**Background**

We supply axis drives to a large builder of handling and packaging machines, who reopens our price every year. Their next machine needs a 1 kW AC servo motor, bolted directly to the driven unit. About 20,000 will be needed a year. It is a middle-priced product: cost matters, but a stopped machine costs the user more than the motor.

**Goals**

- 3.18 Nm continuously up to 3000 rpm, 9.54 Nm peak, 5000 rpm at most.
- Rated duty in 40 °C air, on an aluminium plate about 300 mm square and 12 mm thick.
- 490 N across the shaft, 26.5 mm from the mounting face, and 98 N along it; bearing life of 20,000 h at 3000 rpm.
- IP65 with cables connected.
- The shaft must arrive clean and undamaged.

**Constraints**

- Machine face: pilot 95 h7, 5 mm high; four 9 mm holes on a 115 mm circle, with M8 cap screws inserted from behind. Only the shaft may stand more than 8 mm ahead of the face.
- Shaft: 22 h6 over 37 mm, tip 45 mm from the face; key 8 x 7 in a keyway 32 mm long and 4 mm deep, open at the tip; M6 thread 20 mm deep.
- Body no longer than 170 mm behind the face and within 110 mm square, connectors aside. Connector mouths within 110 mm of the axis, all on one side.
- Mass up to 5 kg.
- Existing drive: 220 V, three-phase, 7.3 A continuous and 21.9 A peak. It expects 20-bit incremental position by serial line and supplies 5 V.
- Existing cables end in MIL-DTL-5015 shell size 20 plugs, inserts 20-18 for power and 20-29 for position. The frame is earthed through the power plug.
- No axis needs holding when power is off.
- Bearings and shaft seals must be catalogue sizes.

# The design

**What the shaft and the drive demand**

3.18 Nm at 3000 rpm is 3.18 x 314 = 1000 W. The current limit asks for a torque constant of at least 3.18 / 7.3 = 0.44 Nm/A. Three load cases matter: 490 N across the shaft, 9.54 Nm through the key, and continuous heating at rated torque.

The length is spent as follows: front shield 14 mm, housing 92, rear shield 9, encoder plate 3, cover 43.3. That makes 161.3 mm. The shaft seal sits in a boss 7 mm ahead of the mounting face, inside the machine's pilot bore, so it takes no length from the body.

**Ten poles and twelve tooth coils**

A distributed winding for ten poles, with one slot per pole and phase, needs 30 slots. At a 49.6 mm bore they would lie 5.2 mm apart, tooth included, and their end turns would cross. Twelve coils, each on its own tooth, leave 7.2 mm teeth and end turns that stand only about 6 mm out of the stack.

The rotor is 48 mm across its magnets and 54 mm long, 98 cm³. Rated torque asks for a shear of 3.18 / (2 x 98 x 10⁻⁶) = 16 kPa at its surface, and peak torque three times that. The magnets are NdFeB N48SH, 3 mm thick. A 0.25 mm stainless sleeve covers them and leaves 0.52 mm of air to the teeth. At 5000 rpm a 15.6 g magnet pulls outward with 0.0156 x 0.0225 x 524² = 96 N, which bond and sleeve share.

Each phase has four coils of 24 turns in series. I estimate 20.5 V per phase at 1000 rpm, which gives 3 x 20.5 x 7.3 / 104.7 = 4.3 Nm cold. The magnets lie between the winding, at up to 122 °C, and the encoder, at up to 100. At 110 °C they give about 10% less: 3.9 Nm, less about 0.3 Nm of drag and end leakage, which leaves 3.6 Nm. A 46 mm stack would save 8 mm of body and some 0.4 kg, but it would give only 3.9 x 46 / 54 - 0.3 = 3.0 Nm and miss the rating. At 5000 rpm the line voltage without load is 20.5 x 5 x 1.732 = 178 V, below the 220 V supply.

**Getting the heat out without a fan**

Rated torque takes 7.3 x (3.18 + 0.3) / 3.9 = 6.5 A. At about 0.25 ohm a phase, the copper then loses 3 x 6.5² x 0.25 = 32 W cold. The wire lies directly on 0.25 mm slot liners, so its heat passes into the teeth, then through the housing and flange into the machine. The winding should reach 109 to 122 °C on the stated plate, still to be tested.

The path depends on the housing's grip. The bore is 93 0/-0.022 and the stack 93.10 +0.022/0, so 0.100 to 0.144 mm of interference remains. Aluminium outgrows steel by about 0.001 mm per kelvin over 93 mm, so the tightness lasts to roughly 98 K above room temperature. A 4 mm spring pin holds the stack if the housing gets hotter than that.

**An extruded middle between cast ends**

A die-cast pot with the flange in one piece would save a joint. But 1° of draft over 92 mm takes 1.6 mm per side, which must be bored out of the casting's denser skin. A 6063 extrusion is straight: it is sawn, bored and honed.

The shields are die-cast A380, since their hubs, ribs and pockets suit a die at 20,000 a year. Both are turned on their seats. Four M4 screws hold each end. At an assumed 2.5 kN each, friction at the front joint carries 4 x 2500 x 0.15 x 0.053 = 80 Nm, against 9.54 Nm. The front heads lie 1.7 mm below the mounting face.

The housing's corners are cut back to 33 mm from the centre planes. A 13 mm M8 head then clears the wall by about 1.2 mm. A standard 16 mm washer does not fit.

**Carrying 490 N on a 22 mm shaft**

The front bearing must pass over the 22 mm shaft end, so 25 mm is the next catalogue bore: a 6205. The rear one is a 6203, 92.5 mm away. The load acts 37 mm ahead of the front bearing, which therefore takes 490 x 129.5 / 92.5 = 686 N, and the rear one 196 N.

With 98 N along the shaft and 95 N from the wave washer, the front bearing's equivalent load is about 770 N. At a 14 kN rating, (14,000 / 770)³ = 6000 million turns, or 33,000 h at 3000 rpm.

The front bearing fixes the shaft both ways, between shoulder and retainer outside, and shaft collar and circlip inside. The rear ring slides in its seat as the shaft grows. The shaft is C45, turned and ground. Its highest bending stress is 11.8 MPa, at the middle of the front bearing. Even if the circlip's groove or a grinding relief raised that fourfold, 47 MPa would stay far below the roughly 250 MPa that C45 endures in reversed bending. At peak torque the key's flank bears 9540 / 11 / (3 x 27) = 10.7 MPa, where about 100 is usual for steel.

**Reading position on a hot, moving shaft**

The disc has 2048 lines and the receiver divides each by 512, which gives 20 bits. Disc and mask stand only 0.3 mm apart.

Putting the disc on the motor shaft and the receiver on the frame needs fewer parts. But if the frame warms by 40 K before the shaft follows, its 108 mm of aluminium grow 108 x 0.000023 x 40 = 0.10 mm, a third of that gap. So the encoder has its own two 6801 bearings, bonded under preload. A leaf spring stops its body from turning and lets it follow the shaft.

A glass-filled PBT plate separates it from the rear shield. The three sleeves that carry the cover through this plate are of stainless steel, and pass only about 3 x 15 x 10.6 x 10⁻⁶ / 0.003 = 0.16 W/K; the steel screws in them add about as much. The shaft still brings heat, and I expect 85 to 100 °C at the board. The board's parts, the harness socket among them, have to be proved at that temperature. The JST PH harness connector is rated only to 85 °C, so one rated for at least 105 °C must replace it, perhaps on a changed board.

**Two receptacles and their wires**

The power receptacle's solder cups reach 12 mm behind its flange, but the housing wall is 3.5 mm thick and the stator lies beneath. A 24.5 mm cast pedestal makes the room. In it the 1.5 mm² leads lie in bows, so the receptacle can be soldered 25 mm away from its seat. The pedestal's bare feet earth it, and a lug on the housing joins the power plug's earth pin. No axis needs holding, so there is no brake, and the two pins for one have no leads.

The encoder receptacle sits on the cover. Its harness makes one loop, so the cover can be laid aside before the plug is pulled.

**Sealing**

A 25 x 40 x 7 lip seal runs on the ground front journal, at 6.5 m/s at top speed. O-rings close both spigots and both faces of the encoder plate. Nitrile gaskets lie under the pedestal and receptacles.

**Assembly and service**

The wound stator goes into the heated housing. The rotor is pressed into the front bearing, already clamped in its shield, and that unit is guided into the stator. Rear shield, lip seal, power connector, plate, encoder and cover follow. The encoder hub is turned to its zero before its screw clamps it.

Three screws open the cover, and the encoder comes off without disturbing the motor bearings. After refitting it must be aligned again. A burnt winding means a new housing and stator.

**Check against the brief**

- Rated torque: met by estimate, 3.9 - 0.3 = 3.6 Nm. Peak torque: not shown yet. 3 x 3.9 less 0.3 to 0.9 = 10.8 to 11.4 Nm, since leakage grows with the current and drag doesn't, but what saturation of the teeth takes at 21.9 A has still to be worked out. Both are to be tested.
- 5000 rpm: voltage suffices without load; to be tested under load.
- Rated duty at 40 °C: missed by the harness connector, else to be tested. The encoder board has the least reserve.
- Shaft loads: met, 47 MPa with notches against about 250, and 10.7 MPa on the key against about 100.
- Bearing life: met for fatigue, 33,000 h; grease life when hot to be tested.
- IP65: to be tested. Four pedestal screws enter the housing through open threads, sealed only by locking compound.
- Shaft protection: a moulded cap covers shaft and key; its light grip is to be tested.
- Machine face and shaft end: met; the boss stands 7 mm ahead. M8 screws fit without standard washers.
- Body: met, 161.3 mm long and 100 mm square.
- Connectors: met, 99.3 and 73.5 mm from the axis, on one side, with the required inserts.
- Mass: about 4.4 kg by estimate: rotor 1.25, stator iron 1.15, copper and insulation 0.4, housing 0.5, shields 0.4, the rest about 0.7. To be weighed.
- Position signal: 20 bits, met by disc and receiver; accuracy to be tested. Serial line: missed, since the receiver gives only SPI. The board must gain a microcontroller, which reads the receiver and answers the drive, and an RS-485 driver. The buyer must tell us the drive's protocol.
- Earth through the power plug: met for the housing. The cover is earthed through its three screws, and resin yields under screws and can loosen that path. So each screw has a stainless sleeve through the plate, which stands 0.1 mm above the resin and is clamped between bare metal of cover and rear shield, and the rear shield meets the housing on bare metal too; to be tested. The front shield's joint to the housing isn't specified bare yet, and must be.
- Catalogue bearings and seal: met.
- Cost: not costed.

The model that follows still has the 85 °C connector, lacks the microcontroller and RS-485 driver, and doesn't specify bare metal between front shield and housing. The motor can't be released until all three are put right.

design.py (build123d, millimetres) builds the pieces and their assembly, and ends with product, the parts list, where each made piece names the folder of its shop programs. Its other words: bodies: what moves as one, the first standing still; joins: how the copies of a body hold; joints: a tree, each at 0 in the pose drawn; loose: taken away before the rest moves; flexible: thin and springy; cables: drawn only; order: each copy with the way it comes from, and how far; show: about six seconds of the product at work; stands: false if it is held, hung or bolted down; mounted: what a wall, door or bench holds; in_place: wound, tied or threaded where it sits; carries: the load of its use; yearly: how many are made in a year; spec: the ratings, loads, sizes and flows of such a product; drives: what moves each axis; tools: tool points with their payload; tolerances: datums, sizes and fits that matter, by piece. Part 1 of 2:

FILE: design.py
"""AC servo motor, 1 kW, 100 mm flange: ten poles, twelve tooth coils, optical encoder, no brake."""

import math
from functools import cache

from build123d import *


# The motor's own axes: Z runs along the shaft from the mounting face toward the tip, and Y points to the receptacles.
# Stator, rear shield, plate, encoder and cover are drawn with their Z pointing to the rear.

# Casting
DRAFT = 1
CORE_DRAFT = 2
ROOT_R = 0.6
STOCK = 0.5
LEAD_IN = 0.5

# Frame
FRAME = 100
BODY_LENGTH = 161.3
FRONT_THICK = 14
HOUSING_LENGTH = 92
REAR_THICK = 9
RECESS_AT = 33
RECESS_R = 7.5
RECESS_EDGE_R = 4
BORE = 93
GROOVE_AT = (-20, -14, -8, 8, 14, 20)
GROOVE_WIDTH = 4
GROOVE_DEPTH = 1.6
GROOVE_R = 1
CREST_R = 0.5
TIE_AT = (28, 45)
TIE_D = 4
TIE_HOLE = 4.5
TIE_DEPTH = 9
WASHER_THICK = 0.8
NOTCH_WIDTH = 10
FRONT_NOTCH_DEPTH = 6.5
REAR_NOTCH_DEPTH = 5

# Mounting face: 95 h7 pilot, four holes of 9 on a circle of 115
FLANGE_THICK = 12
FLANGE_R = 8
MOUNT_CIRCLE = 115
MOUNT_HOLE = 9
PILOT_D = 94.98
PILOT_HEIGHT = 5
SEAL_BOSS_HEIGHT = 7
# Rings sunk into the pilot's face, as (radius, height), from the seal boss outward
PILOT_FACE = [(24, SEAL_BOSS_HEIGHT + STOCK), (26, 4, 0.6), (29, 4), (29.5, 2.5, 0.8), (39, 2.5, 0.8), (39.5, 4), (43.7, 4, 0.6), (44, PILOT_HEIGHT + STOCK)]

# Spigots of both shields, each with an O-ring 90 x 1.5
SPIGOT_D = 92.97
SPIGOT_LENGTH = 5.5
SPIGOT_GROOVE_D = 90.6
SPIGOT_GROOVE = (1.5, 3.6)
SHIELD_ROOM_R = 44
RIB_THICK = 3

# Bearings, seal and retainer
FRONT_BEARING = (25, 52, 15, 33.6)  # 6205: bore, outside, width, outside of the inner ring
REAR_BEARING = (17, 40, 12, 24.4)  # 6203
ENCODER_BEARING = (12, 21, 5, 14.9)  # 6801
FRONT_BEARING_Z = -3
FRONT_RING_Z = FRONT_BEARING_Z - FRONT_BEARING[2]
FRONT_HUB_Z = FRONT_RING_Z + 0.2  # the outer ring stands proud, so the retainer always bears on it
FRONT_HUB_R = 30
FRONT_WEB_Z = -2
SEAL = (25, 40, 7)
THROAT_D = 36
RELIEF_D = 46
RETAINER = (44, 71, 1.5)
RETAINER_SCREW_R = 31
RETAINER_TAP_DEPTH = 7.5
REAR_SEAT_FLOOR = 5
REAR_HUB_END = -9.5
REAR_HUB_R = 24
REAR_WEB_Z = 5.5
REAR_STOCK = 0.3
REAR_THROAT_D = 14.6
WAVE_WASHER = (33, 39, 0.5)
WAVE_GAP = 2
WAVE_SQUEEZE = 0.3
PLATE_SEAT = (30, 1.2)

SHAFT_D = 22
SHAFT_TIP = 45
SHAFT_USABLE = 37
SHOULDER_Z = SHAFT_TIP - SHAFT_USABLE
KEY_WIDTH = 8
KEY_HEIGHT = 7
KEYWAY_WIDTH = KEY_WIDTH - 0.03  # P9
KEYWAY_LENGTH = 32
KEYWAY_DEPTH = 4
TIP_THREAD = (6, 20)
ROTOR_ANGLE = 36
BEARING_FIT = 0.01  # k5 journals
CLIP_GROOVE = (23.9, 1.3)  # DIN 471, 25 x 1.2
COLLAR_D = 31
CORE_SEAT_D = 28
CORE_FIT = 0.05
NECK_D = 22
TAIL_D = 14
STUB_D = 8
STUB_Z = -120
STUB_LENGTH = 11
STUB_THREAD = (3, 6.5)
UNDERCUT = (1.3, 0.3)  # width and depth of the grinding reliefs

# Stator
STACK_Z = -30
SHEET = 0.5
SHEETS = 108
STACK = SHEET * SHEETS
SLOTS = 12
HALF_PITCH = 180 / SLOTS
SHRINK_FIT = 0.1  # the least that the tolerances leave
SHRINK_BAND = 0.022  # IT6, on the bore and on the stack
PACK = 9  # sheets; each pack lies a quarter turn on from the last, which evens out the strip's thickness
PIN_PACK = 10  # its notch lies under the pedestal, and is shut at both ends by the packs beside it
STATOR_PIN = (4, 6)  # spring pin, ISO 8752
PIN_NOTCH = (4.2, 2.8)
STATOR_BORE = 49.6
TOOTH_WIDTH = 7.2
SHOE_ROOT = 27
SHOE_TIP = 25.2
SLOT_OPENING = 2.4
SLOT_FLOOR = 41.4  # from the axis, along the middle of the slot
SLOT_R = 0.6
WELD_NOTCH_R = 1
WELD_SEAMS = 4
LINER_THICK = 0.25
LINER_START = SHOE_ROOT + 0.3
LINER_CUFF = 1.5  # it stands out of each end of the stack, between the wire and the iron's edge
SADDLE_HEIGHT = 2.7
NOSE = (LINER_START - 1.2, LINER_START, 9, SADDLE_HEIGHT)  # from, to, width, height
INNER_CHEEK = (28.2, 29.4, 7, 6.5)
OUTER_CHEEK = (41.75, 43.75, 19, 7)
WIRE_D = 1.1
WIRE_PITCH = 1.2
LAYER_PITCH = 1.15
WIRE_BEND_R = 1.7
FIRST_TURN = 40.8
LAYERS = (range(10), range(8, 0, -1), range(2, 8))  # the places of the 24 turns, from the slot's floor; they leave 2.7 for the needle and between phases
STEP_SHARE = (0.65, 0.04)  # what the first rear corner takes of a layer's first step, and how much less at each further turn: so they pass clear of the wire that enters and leaves the layer
TAIL_HEIGHT = 5.2
TAIL_BEND_R = WIRE_BEND_R
COIL_CORE = TOOTH_WIDTH / 2 + LINER_THICK  # the wire lies on the liner, which passes its heat to the tooth
BOARD_THICK = 1.6
RING_BOARD = (51, 89)
RING_Z = STACK + OUTER_CHEEK[3]
WIRE_HOLE = 1.4
TERMINALS = {"U": (7, 31), "V": (0, 31), "W": (-7, 31)}
TERMINAL_BARREL = (3.2, 5, 2.6)  # diameter, length, height of its axis

# Rotor
POLES = 10  # north and south outward in turn
ROTOR_CORE_D = 42
ROTOR_D = 48
MAGNET_ARC = 33
PIP = (1, 0.8)
BALANCE_THICK = 4
SLEEVE_THICK = 0.25
SLEEVE_LENGTH = STACK + 6
GLUE_LINE = 0.03

# Receptacles: MIL-DTL-5015 box receptacle MS3102, shell size 20, thread 1 1/4-18 UNEF
POWER_Z = -85.5
SIGNAL_Z = -141.7
SHELL_FLANGE = (38.1, 3.2, 4)  # across, thickness, corner radius
SHELL_HOLES = 29.4
SHELL_THREAD = (31.75, 25.4 / 18)
SHELL_HEIGHT = 22.25
SHELL_TAIL = (28.6, 8.5)
INSERT_D = 24
CUP_Z = -12
GASKET = (39, 30, 1.5)  # across, opening, free thickness
GASKET_GAP = 1.25
PEDESTAL = (40, 24.5, 5)  # across, height, corner radius
POCKET = 32
POCKET_BOSS_R = 4.2
M3_HOLE = 3.4
FOOT_EDGE = 12.2  # from the pedestal's middle
LEAD_HOLE = (12, -93)  # diameter and place
BUSH = (9.5, 14, 1, 4)  # bore, flange, its thickness, length
LEAD_D = 1.9
EARTH_AT = (-9.5, -87)
LUG_THICK = 0.8
LUG_BARREL = (3.4, 4.5, 9)  # diameter, from and to
LUG_ANGLE = -55
LOCK_WASHER = (3.2, 7, 0.5)  # DIN 137, M3

# Encoder plate and cover
PLATE_D = 95
PLATE_THICK = 3
PLATE_HOLE = 16
PLATE_RINGS = (68, 76)  # O-rings of 1.5 cord toward the shield and the cover
PLATE_GROOVE = (2.1, 1.15)
PLATE_SCREW_R = 28
PLATE_SLEEVE = (M3_HOLE, 5)  # the cover stands on three of them, which earth it
SLEEVE_PROUD = 0.1
POST = (29, 7.5, 3)  # radius of its place, diameter, height
COVER_SCREW_R = 43.5
COVER_FLANGE_THICK = 2.5
COVER_RING = (39.5, 6)
COVER_R = 36.3
COVER_WALL = 2.3
COVER_BARREL = 38
COVER_CROWN_R = 25
COVER_RIB = (2.6, 1.7)  # width and height
COVER_RIB_PITCH = 12
COVER_RIBS = 25
BOSS_WIDTH = 42
BOSS_R = 4
BOSS_TAP_DEPTH = 6.5
POCKET_FLOOR = 27

# Encoder
LEAF_THICK = 0.3
LEAF_LINK = 1
LEAF_EYE = 6.4
LEAF_SPANS = (25, 38)  # of the links at the posts and at the pads
LEAF_RELIEF = 4.3  # from a link's middle to the edge of the plate inside it
LEAF_RIM = 2
LEAF_HOLE = 16
PAD = (18.5, 6, 1.5)  # radius of its place, diameter, height
ENCODER_D = 50
ENCODER_HEIGHT = 19
ENCODER_WALL = 2.5
ENCODER_HUB_R = 13
ENCODER_SEAT_Z = 2.7
PRELOAD_GAP = 0.3  # between the bearings: the front inner ring is bonded last, pushed toward the other with 10 N
ENCODER_THROAT_D = 18
BOND_GAP = 0.012  # both bearings are bonded under their preload, with the disc set 0.3 from the mask
BOARD_SCREW_R = 22
BOARD_HOLE = 9
HUB_FLANGE = (22, 14, 15.5)  # diameter, from, to
HUB_END = 17
DISC = (37, 1)
TRACK_R = 16
LAMP = (4.7, 8, 21.2, 2.54)  # diameter, height of its seat, radius and pitch of its legs
RECEIVER = (6, 5, 1.7)
MASK = (4, 4, 0.5)
SOCKET_Y = 15.5
SOCKET_PITCH = 2

# Shipping cap
CAP_LENGTH = 49
CAP_D = 24.8
CAP_WALL = 0.9
CAP_RIB = (0.1, 0.78, 37)  # radii at its two ends, length
CAP_DRAFT = 0.5
CAP_CHANNEL = (11.2, 16, 39)  # outside width, reach and length of the channel for the key

# Places along the shaft
HOUSING_END_Z = -FRONT_THICK - HOUSING_LENGTH
PLATE_Z = HOUSING_END_Z - REAR_THICK
COVER_Z = PLATE_Z - PLATE_THICK
COVER_HEIGHT = BODY_LENGTH + COVER_Z
LEAF_Z = COVER_Z - POST[2]
ENCODER_Z = LEAF_Z - LEAF_THICK
REAR_BEARING_Z = HOUSING_END_Z - REAR_SEAT_FLOOR + WAVE_GAP + REAR_BEARING[2]
PIN_Z = STACK_Z - (PIN_PACK + 0.5) * PACK * SHEET
COLLAR_Z = STACK_Z + BALANCE_THICK
NECK_Z = STACK_Z - STACK - BALANCE_THICK
HUB_START = ENCODER_Z - STUB_Z
PEDESTAL_Y = FRAME / 2 + GASKET_GAP
POWER_Y = PEDESTAL_Y + PEDESTAL[1] + GASKET_GAP
SIGNAL_Y = FRAME / 2 + GASKET_GAP


def polar(radius, angle):
    return radius * math.cos(math.radians(angle)), radius * math.sin(math.radians(angle))


def turned(point, angle):
    return polar(math.hypot(*point), math.degrees(math.atan2(point[1], point[0])) + angle)


def lean(depth, angle=DRAFT):
    return depth * math.tan(math.radians(angle))


# Hole patterns
TIES = [turned(TIE_AT, 90 * k) for k in range(4)]
REAR_TIES = [(-x, y) for x, y in TIES]
MOUNTS = [polar(MOUNT_CIRCLE / 2, 45 + 90 * k) for k in range(4)]
RETAINER_SCREWS = [polar(RETAINER_SCREW_R, 22.5 + 90 * k) for k in range(4)]
COVER_SCREWS = [polar(COVER_SCREW_R, 30 + 120 * k) for k in range(3)]
PLATE_SCREWS = [(0, PLATE_SCREW_R), (0, -PLATE_SCREW_R)]
POSTS = [(POST[0], 0), (-POST[0], 0)]
PADS = [(0, PAD[0]), (0, -PAD[0])]
BOARD_SCREWS = [polar(BOARD_SCREW_R, 60 + 120 * k) for k in range(3)]
SHELL_SCREWS = [(x * SHELL_HOLES / 2, y * SHELL_HOLES / 2) for x in (-1, 1) for y in (-1, 1)]
TEETH = [360 / SLOTS * k for k in range(SLOTS)]
LAMP_LEGS = [(LAMP[2], LAMP[3] / 2), (LAMP[2], -LAMP[3] / 2)]
SOCKET_PINS = [((2 - k) * SOCKET_PITCH, SOCKET_Y) for k in range(5)]
POWER_PINS = {**{letter: polar(8.4, 45 - 45 * k) for k, letter in enumerate("ABCDEFGH")}, "I": (0, 0)}
SIGNAL_PINS = {**{letter: polar(9.2, 90 + 360 / 11 * (k - 1)) for k, letter in enumerate("ABCDEFGHJKL")},
               **{letter: polar(4.7, 72 * k - 72) for k, letter in enumerate("MNPRS")}, "T": (0, 0)}
CONTACT_16, CONTACT_12 = 1.6, 2.4  # pins of sizes 16 and 12
PHASE_PINS = "FIB"  # size 12; all others are size 16
TAP_DRILL = {2: 1.6, 2.5: 2.05, 3: 2.5, 4: 3.3, 6: 5}


def outline(points, plane=Plane.XY):
    """A closed outline through (x, y), or (x, y, radius) where the corner is round."""
    with BuildSketch(plane) as sketch:
        Polygon(*[p[:2] for p in points], align=None)
        for radius in sorted({p[2] for p in points if len(p) == 3}):
            corners = [Vector(p[:2]) for p in points if p[2:] == (radius,)]
            fillet([v for v in sketch.vertices() if any((Vector(v) - c).length < 1e-6 for c in corners)], radius)
    return sketch.sketch


def section(points):
    """Half a section about Z, through (radius, z)."""
    return outline(points, Plane.XZ)


def ring(inside, outside, z=0):
    with BuildSketch(Plane.XY.offset(z)) as sketch:
        Circle(outside / 2)
        Circle(inside / 2, mode=Mode.SUBTRACT)
    return sketch.sketch


def circles(places, d, z=0):
    with BuildSketch(Plane.XY.offset(z)) as sketch:
        with Locations(*places):
            Circle(d / 2)
    return sketch.sketch


def core_pins(sketch, depth, angle=CORE_DRAFT):
    """What the die's pins form: each face of the sketch, rising and tapering."""
    with BuildPart() as pins:
        for face in sketch.faces():
            with BuildPart() as pin:
                extrude(face, amount=depth, dir=(0, 0, 1))
                draft(pin.faces().filter_by(Plane.XY, reverse=True), Plane.XY.offset(face.center().Z), angle)
    return pins.part


def drill_depth(d, depth):
    """A blind thread is drilled three pitches deeper than it is tapped."""
    return depth + 3 * (d - TAP_DRILL[d])


@cache
def tapped_hole(d, depth):
    """A blind tapped hole, from z = 0 downward, ending in the drill's point."""
    core, floor = TAP_DRILL[d] / 2, -drill_depth(d, depth)
    with BuildPart() as hole:
        revolve(section([(0, 0), (d / 2, 0), (d / 2, -depth), (core, -depth), (core, floor), (0, floor - lean(core, 20))]), Axis.Z)
    return hole.part


def frame_points(grooved=False):
    """The body's section: a square with recessed corners, grooved on all sides but that of the receptacle."""
    half, points = FRAME / 2, []
    for side in range(4):
        quarter = [(RECESS_AT, RECESS_AT, RECESS_R), (RECESS_AT, half, RECESS_EDGE_R)]
        for at in reversed(GROOVE_AT if grooved and side else ()):
            crest, floor = GROOVE_WIDTH / 2, GROOVE_WIDTH / 2 - 0.3
            quarter += [(at + crest, half, CREST_R), (at + floor, half - GROOVE_DEPTH, GROOVE_R), (at - floor, half - GROOVE_DEPTH, GROOVE_R), (at - crest, half, CREST_R)]
        quarter += [(-RECESS_AT, half, RECESS_EDGE_R)]
        points += [(*turned(p[:2], 90 * side), p[2]) for p in quarter]
    return points


def notches(z, hand=1, open_to_corner=False):
    """Room for the heads of the four tie screws."""
    x, y, r = *TIE_AT, NOTCH_WIDTH / 2
    far = FRAME / 2 + r
    corners = [(x - r, far), (x - r, y - r, r - 0.1), *([(far, y - r), (far, far)] if open_to_corner else [(x + r, y - r, r - 0.1), (x + r, far)])]
    with BuildSketch(Plane.XY.offset(z)) as sketch:
        with PolarLocations(0, 4):
            add(outline([(hand * p[0], *p[1:]) for p in corners]))
    return sketch.sketch


def lobe_pockets(z, hand=1):
    """They core out the lobes beside the corners, and lie under the housing's end"""
    side, end = FRAME / 2 - 2.2, RECESS_AT - 2.2
    with BuildSketch(Plane.XY.offset(z)) as sketch:
        with PolarLocations(0, 4):
            add(outline([(-hand * end, side, 1.6), (-hand * end, 36.9, 1.3), (-hand * 22, 42.7, 10), (-hand * 11.5, side, 1.3)]))
            add(outline([(hand * 21, side, 1.3), (hand * 21, 42.7, 1.3), (hand * 10, side, 1.3)]))
    return sketch.sketch


def spigot_points(z):
    """A shield's spigot from its tip to the face at z, with lead-in and O-ring groove."""
    r, tip = SPIGOT_D / 2, z - SPIGOT_LENGTH
    near, far = (z - depth for depth in SPIGOT_GROOVE)
    return [(r - LEAD_IN, tip), (r, tip + 0.8), (r, far), (SPIGOT_GROOVE_D / 2, far), (SPIGOT_GROOVE_D / 2, near), (r, near), (r, z)]


def pocket(plane):
    """The room under a receptacle, with a boss in each corner."""
    half, boss = POCKET / 2, SHELL_HOLES / 2 - POCKET_BOSS_R
    quarter = [(half, boss, 1), (boss, boss, POCKET_BOSS_R), (boss, half, 1)]
    return outline([(*turned(p[:2], 90 * k), p[2]) for k in range(4) for p in quarter], plane)


# ---------------------------------------------------------------- frame

FRONT_SEAT_R = FRONT_BEARING[1] / 2
FRONT_BORE = [(SEAL[1] / 2 + LEAD_IN, SEAL_BOSS_HEIGHT), (SEAL[1] / 2, SEAL_BOSS_HEIGHT - 1), (SEAL[1] / 2, SEAL_BOSS_HEIGHT - SEAL[2]), (THROAT_D / 2, SEAL_BOSS_HEIGHT - SEAL[2]),
              (THROAT_D / 2, FRONT_BEARING_Z + 0.5), (RELIEF_D / 2, FRONT_BEARING_Z + 0.5), (RELIEF_D / 2, FRONT_BEARING_Z), (FRONT_SEAT_R, FRONT_BEARING_Z),
              (FRONT_SEAT_R, FRONT_HUB_Z + LEAD_IN), (FRONT_SEAT_R + LEAD_IN, FRONT_HUB_Z)]


@cache
def front_shield_casting():
    """Parted at the back of the flange; stock lies on every face that is turned."""
    tip, hub_end, top = -FRONT_THICK - SPIGOT_LENGTH - STOCK, FRONT_HUB_Z - STOCK, SEAL_BOSS_HEIGHT + STOCK
    spigot, pilot, depth = SPIGOT_D / 2 + STOCK, PILOT_D / 2 + STOCK, FRONT_WEB_Z - hub_end
    with BuildPart() as casting:
        with BuildSketch(Plane.XY.offset(-FLANGE_THICK)):
            RectangleRounded(FRAME, FRAME, FLANGE_R)
        extrude(amount=FLANGE_THICK + STOCK, taper=DRAFT)
        extrude(outline(frame_points(), Plane.XY.offset(-FLANGE_THICK)), amount=FLANGE_THICK - FRONT_THICK - STOCK, taper=DRAFT)
        revolve(section([(0, top), *PILOT_FACE, (pilot - 0.2, PILOT_HEIGHT + STOCK), (pilot, 0), (spigot, -FRONT_THICK), (spigot - 0.2, tip), (0, tip)]), Axis.Z)
        extrude(notches(-FRONT_NOTCH_DEPTH), amount=FRONT_NOTCH_DEPTH + SEAL_BOSS_HEIGHT, taper=-1.5, mode=Mode.SUBTRACT)
        extrude(circles(MOUNTS, MOUNT_HOLE - 0.5, STOCK), amount=-FLANGE_THICK - STOCK, taper=DRAFT, mode=Mode.SUBTRACT)
        add(core_pins(lobe_pockets(-FRONT_THICK - STOCK), FRONT_THICK - 3), mode=Mode.SUBTRACT)
        # Hollow round the bearing hub, and the cored seats
        seal, seat, throat = SEAL[1] / 2 - STOCK, FRONT_SEAT_R - STOCK, THROAT_D / 2 - STOCK
        revolve(section([(0, top), (seal + 0.1, top), (seal - 0.2, STOCK), (throat + 0.1, STOCK), (throat, FRONT_BEARING_Z - STOCK / 2), (seat - 0.3, FRONT_BEARING_Z - STOCK / 2), (seat + 0.2, hub_end),
                         (FRONT_HUB_R, hub_end), (FRONT_HUB_R + lean(depth, CORE_DRAFT), FRONT_WEB_Z, 1.5), (SHIELD_ROOM_R - lean(depth), FRONT_WEB_Z, 1.5), (SHIELD_ROOM_R, tip), (0, tip)]),
                Axis.Z, mode=Mode.SUBTRACT)
        # Eight ribs, and four bosses for the retainer
        with BuildSketch(Plane.XY.offset(FRONT_WEB_Z + 1)):
            with PolarLocations((FRONT_HUB_R + SHIELD_ROOM_R) / 2, 8, start_angle=22.5):
                Rectangle(SHIELD_ROOM_R - FRONT_HUB_R + 2, RIB_THICK + 0.8)
        extrude(amount=-FRONT_THICK, taper=CORE_DRAFT)
        fillet(casting.edges(Select.NEW), ROOT_R)
        extrude(circles(RETAINER_SCREWS, 8.4, FRONT_WEB_Z + 1), amount=-depth - 1, taper=CORE_DRAFT)
        fillet(casting.edges(Select.NEW), ROOT_R)
    return casting.part


def make_front_shield():
    tip, far = -FRONT_THICK - SPIGOT_LENGTH, FRAME
    with BuildPart() as shield:
        add(front_shield_casting())
        # Mounting face and pilot
        revolve(section([(far, 0), (PILOT_D / 2, 0), (PILOT_D / 2, PILOT_HEIGHT - LEAD_IN), (PILOT_D / 2 - LEAD_IN, PILOT_HEIGHT), (SHIELD_ROOM_R - 2, PILOT_HEIGHT), (SHIELD_ROOM_R - 2, SEAL_BOSS_HEIGHT),
                         (0, SEAL_BOSS_HEIGHT), (0, 10), (far, 10)]), Axis.Z, mode=Mode.SUBTRACT)
        # Spigot, and the face for the housing
        revolve(section([(SHIELD_ROOM_R - 2, tip), *spigot_points(-FRONT_THICK), (far, -FRONT_THICK), (far, tip - 2), (SHIELD_ROOM_R - 2, tip - 2)]), Axis.Z, mode=Mode.SUBTRACT)
        # Seats for the seal and the bearing, and the face for the retainer
        revolve(section([(0, SEAL_BOSS_HEIGHT), *FRONT_BORE, (SHIELD_ROOM_R - 4, FRONT_HUB_Z), (SHIELD_ROOM_R - 4, tip), (0, tip)]), Axis.Z, mode=Mode.SUBTRACT)
        extrude(circles(MOUNTS, MOUNT_HOLE), amount=-FLANGE_THICK, mode=Mode.SUBTRACT)
        extrude(circles(TIES, TIE_HOLE), amount=-FRONT_THICK, mode=Mode.SUBTRACT)
        with Locations(*[Location((x, y, FRONT_HUB_Z), (180, 0, 0)) for x, y in RETAINER_SCREWS]):
            add(tapped_hole(3, RETAINER_TAP_DEPTH), mode=Mode.SUBTRACT)
    return shield.part


# Holes in the receptacle's side, as (x, z) from the housing's front end
HOUSING_SCREWS = [(x, POWER_Z + FRONT_THICK + z) for x, z in SHELL_SCREWS] + [(EARTH_AT[0], EARTH_AT[1] + FRONT_THICK)]
HOUSING_LEAD_HOLE = (0, LEAD_HOLE[1] + FRONT_THICK)
HOUSING_PIN_HOLE = (0, PIN_Z + FRONT_THICK)


def make_housing():
    r, end = BORE / 2, -HOUSING_LENGTH
    with BuildPart() as housing:
        extrude(outline(frame_points(grooved=True)), amount=end)
        revolve(section([(0, 0), (r + LEAD_IN, 0), (r, -1), (r, end + 1), (r + LEAD_IN, end), (0, end)]), Axis.Z, mode=Mode.SUBTRACT)
        with Locations(*TIES, *[Location((x, y, end), (180, 0, 0)) for x, y in TIES]):
            add(tapped_hole(TIE_D, TIE_DEPTH), mode=Mode.SUBTRACT)
        # Holes for the leads and the stator's pin, M3 for the pedestal and the earth lug
        with BuildSketch(Plane.XZ.offset(-FRAME / 2)):
            with Locations(HOUSING_LEAD_HOLE):
                Circle(LEAD_HOLE[0] / 2)
            with Locations(HOUSING_PIN_HOLE):
                Circle(STATOR_PIN[0] / 2)
            with Locations(*HOUSING_SCREWS):
                Circle(3 / 2)
        extrude(amount=10, mode=Mode.SUBTRACT)
    return housing.part


REAR_SEAT_R = REAR_BEARING[1] / 2 + 0.005  # H7: the outer ring floats
REAR_BORE = [(REAR_SEAT_R + LEAD_IN, REAR_HUB_END), (REAR_SEAT_R, REAR_HUB_END + LEAD_IN), (REAR_SEAT_R, REAR_SEAT_FLOOR), (REAR_THROAT_D / 2, REAR_SEAT_FLOOR),
             (REAR_THROAT_D / 2, REAR_THICK - PLATE_SEAT[1]), (PLATE_SEAT[0] / 2, REAR_THICK - PLATE_SEAT[1]), (PLATE_SEAT[0] / 2, REAR_THICK - 0.3), (PLATE_SEAT[0] / 2 + 0.3, REAR_THICK)]
PLATE_TAP_DEPTH = 6
COVER_TAP_DEPTH = 5.5


@cache
def rear_shield_casting():
    """Parted at the face for the housing."""
    tip, hub_end, back = -SPIGOT_LENGTH - STOCK, REAR_HUB_END - STOCK, REAR_THICK + REAR_STOCK
    spigot, seat, throat, depth = SPIGOT_D / 2 + STOCK, REAR_SEAT_R - STOCK, REAR_THROAT_D / 2 - STOCK, REAR_WEB_Z - hub_end
    with BuildPart() as casting:
        extrude(outline(frame_points(), Plane.XY.offset(-STOCK)), amount=back + STOCK, taper=DRAFT)
        revolve(section([(0, 0), (spigot, 0), (spigot - 0.2, tip), (SHIELD_ROOM_R, tip), (SHIELD_ROOM_R, hub_end), (0, hub_end)]), Axis.Z)
        extrude(notches(REAR_THICK - REAR_NOTCH_DEPTH, hand=-1, open_to_corner=True), amount=REAR_NOTCH_DEPTH + 1, taper=-CORE_DRAFT, mode=Mode.SUBTRACT)
        add(core_pins(lobe_pockets(-STOCK, hand=-1), REAR_THICK - 3), mode=Mode.SUBTRACT)
        # Hollow round the bearing hub, and the cored seat
        revolve(section([(0, back), (throat - 0.2, back), (throat + 0.1, REAR_SEAT_FLOOR - STOCK), (seat - 0.3, REAR_SEAT_FLOOR - STOCK), (seat + 0.2, hub_end), (REAR_HUB_R, hub_end),
                         (REAR_HUB_R + lean(depth, CORE_DRAFT), REAR_WEB_Z, 1.5), (SHIELD_ROOM_R - lean(depth), REAR_WEB_Z, 1.5), (SHIELD_ROOM_R, tip), (spigot, tip), (spigot, hub_end - 1), (0, hub_end - 1)]),
                Axis.Z, mode=Mode.SUBTRACT)
        # Six ribs, and bosses for the screws of plate and cover
        with BuildSketch(Plane.XY.offset(REAR_WEB_Z + 1)):
            with PolarLocations((REAR_HUB_R + SHIELD_ROOM_R) / 2, 6, start_angle=30):
                Rectangle(SHIELD_ROOM_R - REAR_HUB_R + 2, RIB_THICK + 0.5)
        extrude(amount=-REAR_WEB_Z - 1, taper=CORE_DRAFT)
        fillet(casting.edges(Select.NEW), ROOT_R)
        extrude(circles(PLATE_SCREWS + COVER_SCREWS, 7.4, REAR_WEB_Z + 1), amount=-REAR_WEB_Z - 0.5, taper=CORE_DRAFT)
    return casting.part


def make_rear_shield():
    far, clear = FRAME, REAR_HUB_END - 2
    with BuildPart() as shield:
        add(rear_shield_casting())
        # Spigot, and the face for the housing
        revolve(section([(SHIELD_ROOM_R - 2, -SPIGOT_LENGTH), *spigot_points(0), (far, 0), (far, clear), (SHIELD_ROOM_R - 2, clear)]), Axis.Z, mode=Mode.SUBTRACT)
        # Bearing seat, narrow throat, seat and face for the plate
        revolve(section([(0, clear), (REAR_HUB_R + 2, clear), (REAR_HUB_R + 2, REAR_HUB_END), *REAR_BORE, (far, REAR_THICK), (far, REAR_THICK + 2), (0, REAR_THICK + 2)]), Axis.Z, mode=Mode.SUBTRACT)
        extrude(circles(REAR_TIES, TIE_HOLE), amount=REAR_THICK, mode=Mode.SUBTRACT)
        with Locations(*[(x, y, REAR_THICK) for x, y in PLATE_SCREWS]):
            add(tapped_hole(3, PLATE_TAP_DEPTH), mode=Mode.SUBTRACT)
        with Locations(*[(x, y, REAR_THICK) for x, y in COVER_SCREWS]):
            add(tapped_hole(3, COVER_TAP_DEPTH), mode=Mode.SUBTRACT)
    return shield.part


def make_bearing_retainer():
    """Its screws dish it down to the hub, and it then clamps the ring with about 1300 N; drawn flat"""
    with BuildPart() as retainer:
        extrude(ring(*RETAINER[:2]), amount=RETAINER[2])
        extrude(circles(RETAINER_SCREWS, M3_HOLE), amount=RETAINER[2], mode=Mode.SUBTRACT)
    return retainer.part


@cache
def pedestal_casting():
    """Its four feet stand on bare metal: they earth it, and limit the squeeze of its gasket."""
    across, height, radius = PEDESTAL
    edge = across / 2
    with BuildPart() as casting:
        with BuildSketch():
            RectangleRounded(across, across, radius)
        extrude(amount=height + STOCK, taper=DRAFT)
        with BuildSketch():
            with PolarLocations(0, 4):
                add(outline([(FOOT_EDGE, FOOT_EDGE, 2.5), (edge, FOOT_EDGE, 0.5), (edge, edge, radius), (FOOT_EDGE, edge, 0.5)]))
        extrude(amount=-GASKET_GAP - STOCK, taper=CORE_DRAFT)
        add(core_pins(pocket(Plane.XY), height + STOCK, 1.5), mode=Mode.SUBTRACT)
    return casting.part


def make_pedestal():
    height = PEDESTAL[1]
    with BuildPart() as pedestal:
        add(pedestal_casting())
        with Locations((0, 0, -GASKET_GAP)):
            Box(FRAME, FRAME, height + GASKET_GAP, align=(Align.CENTER, Align.CENTER, Align.MIN), mode=Mode.INTERSECT)
        extrude(circles(SHELL_SCREWS, M3_HOLE), amount=height, both=True, mode=Mode.SUBTRACT)
    return pedestal.part


GASKET_HOLE = 3.2


def make_gasket():
    across, opening, thick = GASKET
    with BuildPart() as gasket:
        with BuildSketch():
            RectangleRounded(across, across, SHELL_FLANGE[2])
            Circle(opening / 2, mode=Mode.SUBTRACT)
            with Locations(*SHELL_SCREWS):
                Circle(GASKET_HOLE / 2, mode=Mode.SUBTRACT)
        extrude(amount=thick)
    return gasket.part


def pedestal_gasket_points():
    """A square, notched for the pedestal's feet."""
    edge, notch = GASKET[0] / 2, FOOT_EDGE - 0.2
    return [(*turned(p[:2], 90 * k), p[2]) for k in range(4) for p in ((edge, notch, 0.5), (notch, notch, 2.7), (notch, edge, 0.5))]


def make_pedestal_gasket():
    with BuildPart() as gasket:
        with BuildSketch():
            add(outline(pedestal_gasket_points()))
            Circle(GASKET[1] / 2, mode=Mode.SUBTRACT)
        extrude(amount=GASKET[2])
    return gasket.part


COVER_ROOM_R = COVER_R - COVER_WALL
SIGNAL_HEIGHT = COVER_Z - SIGNAL_Z


def make_encoder_plate():
    """A resin plate, which keeps the motor's heat from the encoder."""
    width, depth = PLATE_GROOVE
    front, rear = (d / 2 - 0.1 for d in PLATE_RINGS)
    spigot, lip, edge, top = PLATE_SEAT[0] / 2 - 0.1, COVER_ROOM_R - 0.15, PLATE_D / 2, PLATE_THICK
    land = top - SLEEVE_PROUD
    with BuildPart() as plate:
        revolve(section([(PLATE_HOLE / 2, 0), (spigot - 2, 0), (spigot - 1.9, -1), (spigot - 0.3, -1), (spigot, -0.6), (spigot, 0),
                         (front, 0), (front, depth), (front + width, depth), (front + width, 0), (edge, 0), (edge - 0.05, land),
                         (rear + width, land), (rear + width, top - depth), (rear, top - depth), (rear, land),
                         (lip, land), (lip - 0.05, top + 1.5), (lip - 0.5, top + 2), (lip - 1.6, top + 2), (lip - 1.7, top), (PLATE_HOLE / 2 + 0.1, top)]), Axis.Z)
        # Posts for the encoder's leaf spring, with holes for M3 inserts
        extrude(circles(POSTS, POST[1], top), amount=POST[2], taper=DRAFT)
        extrude(circles(POSTS, 4, top + POST[2]), amount=-4.6, mode=Mode.SUBTRACT)
        extrude(circles(PLATE_SCREWS, M3_HOLE), amount=top, mode=Mode.SUBTRACT)
        extrude(circles(COVER_SCREWS, PLATE_SLEEVE[1]), amount=top, mode=Mode.SUBTRACT)
    return plate.part


@cache
def cover_room():
    """What the cover's core forms."""
    with BuildPart() as room:
        revolve(section([(0, -STOCK), (COVER_ROOM_R, -STOCK), (COVER_ROOM_R - lean(COVER_BARREL, 1.2), COVER_BARREL - 1.6, 1.5), (COVER_CROWN_R - 0.5, COVER_HEIGHT - COVER_WALL, 8), (0, COVER_HEIGHT - COVER_WALL)]), Axis.Z)
    return room.part


@cache
def cover_relief():
    """It cores out the boss's foot, outside the O-ring"""
    with BuildPart() as room:
        extrude(outline([(-18, 47.5, 1.5), (-18, 36.3, 1.5), (-7, 41.5, 20), (7, 41.5, 20), (18, 36.3, 1.5), (18, 47.5, 1.5)], Plane.XY.offset(-STOCK)), amount=5.5, dir=(0, 0, 1), taper=3)
    return room.part


@cache
def cover_pocket():
    """What the slide forms under the receptacle."""
    top = FRAME / 2 + STOCK
    with BuildPart() as room:
        extrude(pocket(Plane((0, top, SIGNAL_HEIGHT), (1, 0, 0), (0, -1, 0))), amount=top - POCKET_FLOOR, taper=1.5)
    return room.part


@cache
def encoder_cover_casting():
    """Parted at the flange's face."""
    ring_r, ring_top = COVER_RING
    width, height = COVER_RIB
    taper, half = lean(COVER_BARREL - ring_top), BOSS_WIDTH / 2
    with BuildPart() as casting:
        revolve(section([(0, -STOCK), (PLATE_D / 2, -STOCK), (PLATE_D / 2 - 0.15, COVER_FLANGE_THICK, 0.5), (ring_r + 0.2, COVER_FLANGE_THICK, 0.5), (ring_r, ring_top, 0.5), (COVER_R, ring_top),
                         (COVER_R - taper, COVER_BARREL), (COVER_CROWN_R, COVER_HEIGHT), (0, COVER_HEIGHT)]), Axis.Z)
        # Ribs all round, but for the boss
        with BuildPart(mode=Mode.PRIVATE) as rib:
            for z, less in ((ring_top, 0), (COVER_BARREL, taper)):
                tip, root, side = COVER_R + height - less, COVER_R - 1 - less, (width - less) / 2
                with BuildSketch(Plane.XY.offset(z)):
                    add(outline([(root, -side - 0.3), (tip, -side + 0.2, 0.5), (tip, side - 0.2, 0.5), (root, side + 0.3)]))
            loft(ruled=True)
        with Locations(*[Rotation(0, 0, COVER_RIB_PITCH * (k - (COVER_RIBS - 1) / 2) - 90) for k in range(COVER_RIBS)]):
            add(rib.part)
        # Boss for the receptacle
        narrow = half - lean(COVER_HEIGHT)
        extrude(outline([(-half, -STOCK), (half, -STOCK), (narrow, COVER_HEIGHT, BOSS_R), (-narrow, COVER_HEIGHT, BOSS_R)], Plane.XZ.offset(-FRAME / 2 - STOCK)), amount=FRAME / 2 - 10)
        add(cover_relief(), mode=Mode.SUBTRACT)
        add(cover_room(), mode=Mode.SUBTRACT)
        add(cover_pocket(), mode=Mode.SUBTRACT)
    return casting.part


def make_encoder_cover():
    with BuildPart() as cover:
        add(encoder_cover_casting())
        Box(FRAME, FRAME, FRAME, align=(Align.CENTER, Align.CENTER, Align.MIN), mode=Mode.INTERSECT)
        extrude(circles(COVER_SCREWS, M3_HOLE), amount=COVER_FLANGE_THICK, mode=Mode.SUBTRACT)
        with Locations(*[Location((x, FRAME / 2, SIGNAL_HEIGHT + z), (-90, 0, 0)) for x, z in SHELL_SCREWS]):
            add(tapped_hole(3, BOSS_TAP_DEPTH), mode=Mode.SUBTRACT)
    return cover.part


# ---------------------------------------------------------------- stator

def slot_corner(inset=0):
    """Where the flank of the tooth on +Y meets the slot's flat floor."""
    x = TOOTH_WIDTH / 2 + inset
    return x, (SLOT_FLOOR - inset) / math.cos(math.radians(HALF_PITCH)) - lean(x, HALF_PITCH), SLOT_R - inset


def both_sides(side):
    """One side of a slot, and its mirror image on the next tooth toward +X."""
    return [*side, *[(*turned((-p[0], p[1]), -2 * HALF_PITCH), *p[2:]) for p in reversed(side)]]


def slot_points():
    mouth = turned((-SLOT_OPENING / 2, STATOR_BORE / 2 - 1), -HALF_PITCH)
    tip = turned((-SLOT_OPENING / 2, SHOE_TIP + 0.7), -HALF_PITCH)
    return both_sides([mouth, (*tip, 0.3), (TOOTH_WIDTH / 2, SHOE_ROOT, 0.3), slot_corner()])


WELD_NOTCHES = [polar(BORE / 2 + 0.3, 30 + 360 / WELD_SEAMS * k) for k in range(WELD_SEAMS)]
PIN_NOTCH_POINTS = [(side * PIN_NOTCH[0] / 2, BORE / 2 + reach, 0.3) for side, reach in ((1, 1), (-1, 1), (-1, -PIN_NOTCH[1]), (1, -PIN_NOTCH[1]))]


def make_stator_lamination():
    with BuildPart() as lamination:
        with BuildSketch():
            add(ring(STATOR_BORE, BORE + SHRINK_FIT))
            with PolarLocations(0, SLOTS):
                add(outline(slot_points()), mode=Mode.SUBTRACT)
            with Locations(*WELD_NOTCHES):
                Circle(WELD_NOTCH_R, mode=Mode.SUBTRACT)
            add(outline(PIN_NOTCH_POINTS), mode=Mode.SUBTRACT)
        extrude(amount=SHEET)
    return lamination.part


def make_stator_pin():
    """It holds the stack, round and along, if an overheated housing loses its grip."""
    d, length = STATOR_PIN
    with BuildPart() as pin:
        revolve(section([(0.3 * d, 0), (d / 2 + 0.02, 0), (d / 2 + 0.02, 0.7 - length), (0.42 * d, -length), (0.3 * d, -length)]), Axis.Z, 345)
    return pin.part


def make_slot_liner():
    """Lines the flanks and the floor of a slot."""
    outer, inner = (both_sides([(TOOTH_WIDTH / 2 + inset, LINER_START), slot_corner(inset)]) for inset in (0, LINER_THICK))
    with BuildPart() as liner:
        extrude(outline(outer + inner[::-1], Plane.XY.offset(-LINER_CUFF)), amount=STACK + 2 * LINER_CUFF, dir=(0, 0, 1))
    return liner.part


def make_tooth_insulator():
    """A saddle on the tooth's end, with two cheeks that hold the coil. It sits between the cuffs of two liners, which its nose and outer cheek hook over."""
    half, shoulder = TOOTH_WIDTH / 2, WIRE_BEND_R - WIRE_D / 2 - LINER_THICK
    inner, outer = NOSE[1] - 0.5, OUTER_CHEEK[0] + 1
    with BuildPart() as insulator:
        extrude(outline([(-half, 0), (half, 0), (half, SADDLE_HEIGHT, shoulder), (-half, SADDLE_HEIGHT, shoulder)], Plane.XZ.offset(-outer)), amount=outer - inner)
        for start, end, width, height in (NOSE, INNER_CHEEK, OUTER_CHEEK):
            with BuildSketch():
                with Locations((0, (start + end) / 2)):
                    RectangleRounded(width, end - start, 0.4)
            extrude(amount=height, taper=DRAFT)
    return insulator.part


def coil_corners():
    """The wire's way round the tooth, as (corner, bend radius, step along the tooth): to and fro in three layers, then outward, and both ends up through the ring."""
    side, rise, bend = ([first + layer * LAYER_PITCH for layer in range(len(LAYERS))] for first in (COIL_CORE + WIRE_D / 2, SADDLE_HEIGHT + WIRE_D / 2, WIRE_BEND_R))
    turns = [(layer, FIRST_TURN - k * WIRE_PITCH, STEP_SHARE[0] - n * STEP_SHARE[1]) for layer, places in enumerate(LAYERS) for n, k in enumerate(places)]
    end, out = RING_Z + BOARD_THICK + 1, FIRST_TURN - WIRE_PITCH
    corners = [((side[0], FIRST_TURN, end), 0, 0)]
    for (layer, y, share), (following, next_y, _) in zip(turns, turns[1:] + turns[-1:]):
        corners += [((hand * side[layer], y, -rise[layer]), bend[layer], 0) for hand in (1, -1)]
        # It steps on as it rounds the rear end; into a new layer it climbs first
        if next_y != y:
            halfway, top = y + (next_y - y) * share if following == layer else y, STACK + rise[following]
            corners += [((-side[layer], y, top), bend[layer], halfway - y), ((side[following], halfway, top), bend[following], next_y - halfway)]
    return [*corners, *[((-side[-1], y, STACK + TAIL_HEIGHT), TAIL_BEND_R, 0) for y in (turns[-1][1], out)], ((-side[-1], out, end), 0, 0)]


COIL_ENDS = [coil_corners()[k][0][:2] for k in (0, -1)]


def two_arcs(start, heading, end, arrival):
    """Two tangent arcs that leave one point along `heading` and reach the other along `arrival`."""
    chord, both = end - start, heading + arrival
    reach = chord.dot(chord) / (chord.dot(both) + math.sqrt(chord.dot(both) ** 2 + (4 - both.dot(both)) * chord.dot(chord)))
    middle = (start + end + (heading - arrival) * reach) / 2
    return [Edge.make_tangent_arc(start, heading, middle), Edge.make_tangent_arc(end, -arrival, middle)]


def bent_wire(corners):
    """Straights and right-angle bends through (corner, bend radius, step along Y); a bend that steps is a helix, blended into both straights."""
    with BuildLine() as way:
        start = Vector(corners[0][0])
        for (corner, radius, step), (after, _, _) in zip(corners[1:], corners[2:]):
            enter, leave = Vector(corner), Vector(corner) + (0, step, 0)
            come, go = (enter - start).normalized() * radius, (Vector(after) - leave).normalized() * radius
            Line(start, enter - come)
            start = leave + go
            if step:
                blend = WIRE_D / 2 / radius
                angles = (0, blend, math.pi / 2 - blend, math.pi / 2)
                helix = [enter - come + come * math.sin(a) + go * (1 - math.cos(a)) + (0, step * a / math.pi * 2, 0) for a in angles]
                headings = [come, *[come * math.cos(a) + go * math.sin(a) + (0, step / math.pi * 2, 0) for a in angles[1:-1]], go]
                for k in range(3):
                    add(two_arcs(helix[k], headings[k].normalized(), helix[k + 1], headings[k + 1].normalized()))
            else:
                TangentArc(enter - come, start, tangent=come)
        Line(start, corners[-1][0])
    return way.wire()


def make_coil():
    corners = coil_corners()
    with BuildPart() as coil:
        with BuildSketch(Plane.XY.offset(corners[0][0][2])):
            with Locations(COIL_ENDS[0]):
                Circle(WIRE_D / 2)
        sweep(path=bent_wire(corners))
    return coil.part


def make_connection_ring():
    with BuildPart() as board:
        extrude(ring(*RING_BOARD), amount=BOARD_THICK)
        extrude(circles([turned(end, tooth) for tooth in TEETH for end in COIL_ENDS] + list(TERMINALS.values()), WIRE_HOLE), amount=BOARD_THICK, mode=Mode.SUBTRACT)
    return board.part


def make_lead_terminal():
    d, length, height = TERMINAL_BARREL
    with BuildPart() as terminal:
        extrude(circles([(0, 0)], WIRE_HOLE - 0.2), amount=-BOARD_THICK - 0.5)
        Box(2.6, 2.6, height, align=(Align.CENTER, Align.CENTER, Align.MIN))
        with BuildSketch(Plane.XZ.offset(1)):
            with Locations((0, height)):
                Circle(d / 2)
        extrude(amount=-length - 1)
    return terminal.part


# ---------------------------------------------------------------- rotor

def shaft_seats():
    """What is ground, as (diameter, from, to): output, front journal and seal track, core seat, rear journal, encoder stub."""
    return [(SHAFT_D - 0.006, SHOULDER_Z, SHAFT_TIP), (FRONT_BEARING[0] + BEARING_FIT, FRONT_RING_Z, SHOULDER_Z), (CORE_SEAT_D + CORE_FIT, NECK_Z - 1.5, COLLAR_Z),
            (REAR_BEARING[0] + BEARING_FIT, REAR_BEARING_Z - REAR_BEARING[2] - 0.5, REAR_BEARING_Z), (STUB_D - 0.01, STUB_Z - STUB_LENGTH, STUB_Z)]


def shaft_points():
    """The shaft's outline from tip to tail, as (radius, z)."""
    (out, _, _), (front, _, _), (core, core_end, _), (rear, rear_end, _), (stub, end, _) = ((d / 2, start, stop) for d, start, stop in shaft_seats())
    collar, neck, tail = COLLAR_D / 2, NECK_D / 2, TAIL_D / 2
    return [(out - 1, SHAFT_TIP), (out, SHAFT_TIP - 1), (out, SHOULDER_Z), (front - 0.6, SHOULDER_Z), (front, SHOULDER_Z - 1.2), (front, FRONT_RING_Z), (collar, FRONT_RING_Z), (collar, COLLAR_Z),
            (core, COLLAR_Z), (core, NECK_Z), (core - LEAD_IN, core_end), (neck, core_end), (neck, REAR_BEARING_Z), (rear, REAR_BEARING_Z), (rear, rear_end + LEAD_IN), (rear - LEAD_IN, rear_end),
            (tail, rear_end), (tail, STUB_Z), (stub, STUB_Z), (stub, end + LEAD_IN), (stub - LEAD_IN, end)]


def shaft_reliefs():
    """The circlip's groove and the grinding reliefs, as (diameter of the seat, from, to, diameter of the root)."""
    width, depth = UNDERCUT
    _, (front, shoulder, _), *tail = shaft_seats()
    return [(front, FRONT_BEARING_Z, FRONT_BEARING_Z + CLIP_GROOVE[1], CLIP_GROOVE[0]), (front, shoulder, shoulder + width, front - 2 * depth),
            *[(d, stop - width, stop, d - 2 * depth) for d, _, stop in tail]]


def key_outline(length, width):
    """Round at the shoulder's end, square at the tip; it lies on the keyway's floor."""
    with BuildSketch(Plane((SHAFT_D / 2 - KEYWAY_DEPTH, 0, SHAFT_TIP - KEYWAY_LENGTH), (0, 0, 1), (1, 0, 0))) as sketch:
        with Locations((KEY_WIDTH / 2, 0)):
            Circle(width / 2)
            Rectangle(length - KEY_WIDTH / 2, width, align=(Align.MIN, Align.CENTER))
    return sketch.sketch


def make_shaft():
    end = STUB_Z - STUB_LENGTH
    with BuildPart() as shaft:
        revolve(section([(0, SHAFT_TIP), *shaft_points(), (0, end)]), Axis.Z)
        for d, start, stop, root in shaft_reliefs():
            extrude(ring(root, d + 0.5, start), amount=stop - start, mode=Mode.SUBTRACT)
        extrude(key_outline(KEYWAY_LENGTH, KEYWAY_WIDTH), amount=KEYWAY_DEPTH, mode=Mode.SUBTRACT)
        with Locations((0, 0, SHAFT_TIP)):
            add(tapped_hole(*TIP_THREAD), mode=Mode.SUBTRACT)
        with Locations(Location((0, 0, end), (180, 0, 0))):
            add(tapped_hole(*STUB_THREAD), mode=Mode.SUBTRACT)
    return shaft.part


def make_key():
    with BuildPart() as key:
        extrude(key_outline(KEYWAY_LENGTH - 1, KEY_WIDTH), amount=KEY_HEIGHT)
        chamfer(key.faces().sort_by(Axis.X)[0].edges() + key.faces().sort_by(Axis.X)[-1].edges(), 0.3)
    return key.part


def make_rotor_lamination():
    """Pips on its rim space the magnets."""
    with BuildPart() as lamination:
        with BuildSketch():
            add(ring(CORE_SEAT_D, ROTOR_CORE_D))
            with PolarLocations(ROTOR_CORE_D / 2, POLES, start_angle=180 / POLES):
                RectangleRounded(2 * PIP[1], PIP[0], 0.3)
        extrude(amount=SHEET)
    return lamination.part


def make_magnet():
    inner, outer = ROTOR_CORE_D / 2 + GLUE_LINE, ROTOR_D / 2
    with BuildPart() as magnet:
        revolve(outline([(inner, 0), (outer, 0), (outer, STACK), (inner, STACK)], Plane.XZ.rotated((0, 0, -MAGNET_ARC / 2))), Axis.Z, MAGNET_ARC)
    return magnet.part


def make_magnet_sleeve():
    inside = ROTOR_D + 2 * GLUE_LINE
    with BuildPart() as sleeve:
        extrude(ring(inside, inside + 2 * SLEEVE_THICK), amount=SLEEVE_LENGTH)
    return sleeve.part


def make_balance_ring():
    inner, outer, top, c = CORE_SEAT_D / 2, ROTOR_D / 2, BALANCE_THICK, 0.3
    with BuildPart() as balance:
        revolve(section([(inner + c, 0), (outer - c, 0), (outer, c), (outer, top - c), (outer - c, top), (inner + c, top), (inner, top - c), (inner, c)]), Axis.Z)
    return balance.part


def shaft_cap_body(wall):
    """The cap's outside, or with a wall the room in it."""
    width, reach, length = CAP_CHANNEL
    r, top = CAP_D / 2 - wall, CAP_LENGTH - wall
    with BuildPart() as body:
        revolve(section([(0, 0), (r, 0), (r - lean(top, CAP_DRAFT), top, 1.4 - wall), (0, top)]), Axis.Z)
        with BuildSketch():
            with Locations((reach / 2, 0)):
                RectangleRounded(reach - 2 * wall, width - 2 * wall, 1.8 - wall)
        extrude(amount=length - wall, taper=CAP_DRAFT)
    return body.part


def shaft_cap_room():
    """What the cap's core forms: three tapered ribs are left standing, and grip the shaft's tip."""
    with BuildPart() as room:
        add(shaft_cap_body(CAP_WALL))
        with Locations((0, 0, CAP_LENGTH)), PolarLocations(CAP_D / 2 - CAP_WALL, 3, start_angle=60):
            Cone(*CAP_RIB, align=(Align.CENTER, Align.CENTER, Align.MAX), mode=Mode.SUBTRACT)
    return room.part


def make_shaft_cap():
    with BuildPart() as cap:
        add(shaft_cap_body(0))
        add(shaft_cap_room(), mode=Mode.SUBTRACT)
    return cap.part


# ---------------------------------------------------------------- encoder

ENCODER_SEAT_END = ENCODER_SEAT_Z + 2 * ENCODER_BEARING[2] + PRELOAD_GAP
ENCODER_RINGS_Z = (ENCODER_SEAT_Z, ENCODER_SEAT_END - ENCODER_BEARING[2])
ENCODER_SEAT_R = ENCODER_BEARING[1] / 2 + BOND_GAP
ENCODER_BORE = [(ENCODER_SEAT_R + 0.3, ENCODER_SEAT_END), (ENCODER_SEAT_R, ENCODER_SEAT_END - 0.3), (ENCODER_SEAT_R, ENCODER_SEAT_Z), (ENCODER_THROAT_D / 2, ENCODER_SEAT_Z), (ENCODER_THROAT_D / 2, PAD[2])]
BOARD_TAP_DEPTH = 5.2
PAD_TAP_DEPTH = 5.5

@cache
def encoder_body_casting():
    """Parted at the front of its floor."""
    face, floor, top, hub_top = PAD[2], PAD[2] + ENCODER_WALL, ENCODER_HEIGHT + STOCK, ENCODER_SEAT_END + STOCK
    rim, seat, throat, cored = ENCODER_D / 2, ENCODER_BEARING[1] / 2 - STOCK, ENCODER_THROAT_D / 2 - STOCK, ENCODER_SEAT_Z + PRELOAD_GAP + STOCK
    with BuildPart() as casting:
        revolve(section([(throat, face), (rim, face), (rim - lean(top - face), top), (rim - ENCODER_WALL + 0.4, top), (rim - ENCODER_WALL - 0.1, floor, 0.8), (ENCODER_HUB_R + 0.3, floor, 0.8),
                         (ENCODER_HUB_R, hub_top), (seat + 0.2, hub_top), (seat - 0.2, cored), (throat + 0.1, cored)]), Axis.Z)
        # Pads and bosses for the leaf spring, bosses for the board, seat for the lamp
        extrude(circles(PADS, PAD[1], face), amount=-face, taper=CORE_DRAFT)
        for places, height in ((PADS, 6), (BOARD_SCREWS, top - floor + 1)):
            r, reach = 3.2, math.hypot(*places[0])
            with BuildSketch(Plane.XY.offset(floor - 1)):
                with Locations(*[Rotation(0, 0, math.degrees(math.atan2(y, x))) for x, y in places]):
                    add(outline([(reach - r, -r, r - 0.2), (rim - 0.8, -r), (rim - 0.8, r), (reach - r, r, r - 0.2)]))
            extrude(amount=height, taper=CORE_DRAFT)
            fillet(casting.edges(Select.NEW), ROOT_R)
        extrude(circles([(TRACK_R, 0)], LAMP[0] + 3, floor - 1), amount=LAMP[1] - floor + 2, taper=CORE_DRAFT)
        extrude(circles([(TRACK_R, 0)], LAMP[0] + 0.1, LAMP[1]), amount=ENCODER_SEAT_END, taper=-CORE_DRAFT, mode=Mode.SUBTRACT)
    return casting.part


def make_encoder_body():
    clear, top = ENCODER_HUB_R + 1, ENCODER_HEIGHT
    with BuildPart() as body:
        add(encoder_body_casting())
        revolve(section([(0, 0), (0, top + 1), (ENCODER_D, top + 1), (ENCODER_D, top), (clear, top), (clear, ENCODER_SEAT_END), *ENCODER_BORE, (ENCODER_THROAT_D / 2, 0)]), Axis.Z, mode=Mode.SUBTRACT)
        with Locations(*[(x, y, top) for x, y in BOARD_SCREWS]):
            add(tapped_hole(2, BOARD_TAP_DEPTH), mode=Mode.SUBTRACT)
        with Locations(*[Location((x, y, 0), (180, 0, 0)) for x, y in PADS]):
            add(tapped_hole(2.5, PAD_TAP_DEPTH), mode=Mode.SUBTRACT)
    return body.part


HUB_BORE_END = HUB_START + STUB_LENGTH + 1.5
HUB_SHOULDER_D = 14.4


def hub_points():
    """The hub's outside from the shaft's shoulder to its screw, as (radius, z)."""
    journal, shoulder, spigot = ENCODER_BEARING[0] / 2 - BOND_GAP, HUB_SHOULDER_D / 2, ENCODER_BEARING[0] / 2 - GLUE_LINE
    flange, start, end = HUB_FLANGE[0] / 2, *HUB_FLANGE[1:]
    return [(journal - 0.3, HUB_START), (journal, HUB_START + 0.6), (journal, ENCODER_SEAT_END), (shoulder, ENCODER_SEAT_END), (shoulder, start), (flange, start),
            (flange, end), (spigot, end), (spigot, HUB_END - 0.3), (spigot - 0.3, HUB_END)]


def make_encoder_hub():
    bore = STUB_D / 2
    with BuildPart() as hub:
        revolve(section([*hub_points(), (M3_HOLE / 2, HUB_END), (M3_HOLE / 2, HUB_BORE_END), (bore, HUB_BORE_END), (bore, HUB_START + 0.3), (bore + 0.3, HUB_START)]), Axis.Z)
    return hub.part


def leaf_outlines():
    """The leaf's rim, and the slots that free its four links; each link has an eye in its middle."""
    link, eye, rim, slots = LEAF_LINK / 2, LEAF_EYE / 2, [], []
    for k, (reach, span) in enumerate(2 * list(zip((POST[0], PAD[0]), LEAF_SPANS))):
        outside = [(reach + eye, eye, 2), (reach + link, eye, 0.5), (reach + link, span / 2 + LEAF_RIM, 1)]
        inside = [(reach - eye, eye, 2), (reach - link, eye, 0.5), (reach - link, span / 2, 1), (reach - LEAF_RELIEF, span / 2, 1)]
        edge, slot = ([(*turned((x, hand * y), 90 * k), r) for hand in (-1, 1) for x, y, r in half[::hand]] for half in (outside, inside))
        rim += edge
        slots.append(slot)
    return rim, slots


PAD_HOLE = 2.7


def make_leaf_spring():
    """Two pairs of links cross on a stiff middle plate: stiff about the shaft, soft along and across it."""
    rim, slots = leaf_outlines()
    with BuildPart() as leaf:
        with BuildSketch():
            add(outline(rim))
            for slot in slots:
                add(outline(slot[::-1]), mode=Mode.SUBTRACT)
            Circle(LEAF_HOLE / 2, mode=Mode.SUBTRACT)
            add(circles(POSTS, M3_HOLE), mode=Mode.SUBTRACT)
            add(circles(PADS, PAD_HOLE), mode=Mode.SUBTRACT)
        extrude(amount=LEAF_THICK)
    return leaf.part


def make_encoder_board():
    with BuildPart() as board:
        extrude(ring(BOARD_HOLE, ENCODER_D), amount=BOARD_THICK)
        for places, d in ((BOARD_SCREWS, 2.2), (LAMP_LEGS, 0.8), (SOCKET_PINS, 0.75)):
            extrude(circles(places, d), amount=BOARD_THICK, mode=Mode.SUBTRACT)
    return board.part


def make_code_disc():
    with BuildPart() as disc:
        extrude(ring(ENCODER_BEARING[0], DISC[0]), amount=DISC[1])
    return disc.part


def make_lamp():
    """A TO-46 can with a lens; its legs are formed to pass the disc's edge."""
    d, seat, leg_r, _ = LAMP
    with BuildPart() as lamp:
        revolve(section([(0, 0), (d / 2, 0), (d / 2, 4), (2, 4), (2, 5.8, 1.7), (0, 5.8)]), Axis.Z)
        for _, y in LAMP_LEGS:
            with BuildSketch(Plane.YZ):
                with Locations((y, 1.8)):
                    Circle(0.25)
            sweep(path=bent_wire([((0, y, 1.8), 0, 0), ((leg_r - TRACK_R, y, 1.8), 1, 0), ((leg_r - TRACK_R, y, ENCODER_HEIGHT + BOARD_THICK + 1 - seat), 0, 0)]))
    return lamp.part


def make_slab(length, width, thick):
    with BuildPart() as slab:
        Box(length, width, thick, align=(Align.CENTER, Align.CENTER, Align.MAX))
    return slab.part


def make_harness_socket():
    """JST PH, five ways, side entry; a slot in its roof keys the plug."""
    low = (Align.CENTER, Align.MIN, Align.MIN)
    with BuildPart() as socket:
        with Locations((0, -1.35, 0)):
            Box(11.9, 7.6, 4.8, align=low)
        with Locations((0, 1.25, 0.5)):
            Box(10.9, 5, 3.8, align=low, mode=Mode.SUBTRACT)
            Box(3, 5, 5, align=low, mode=Mode.SUBTRACT)
        extrude(circles([(x, 0) for x, _ in SOCKET_PINS], 0.6), amount=-3)
    return socket.part
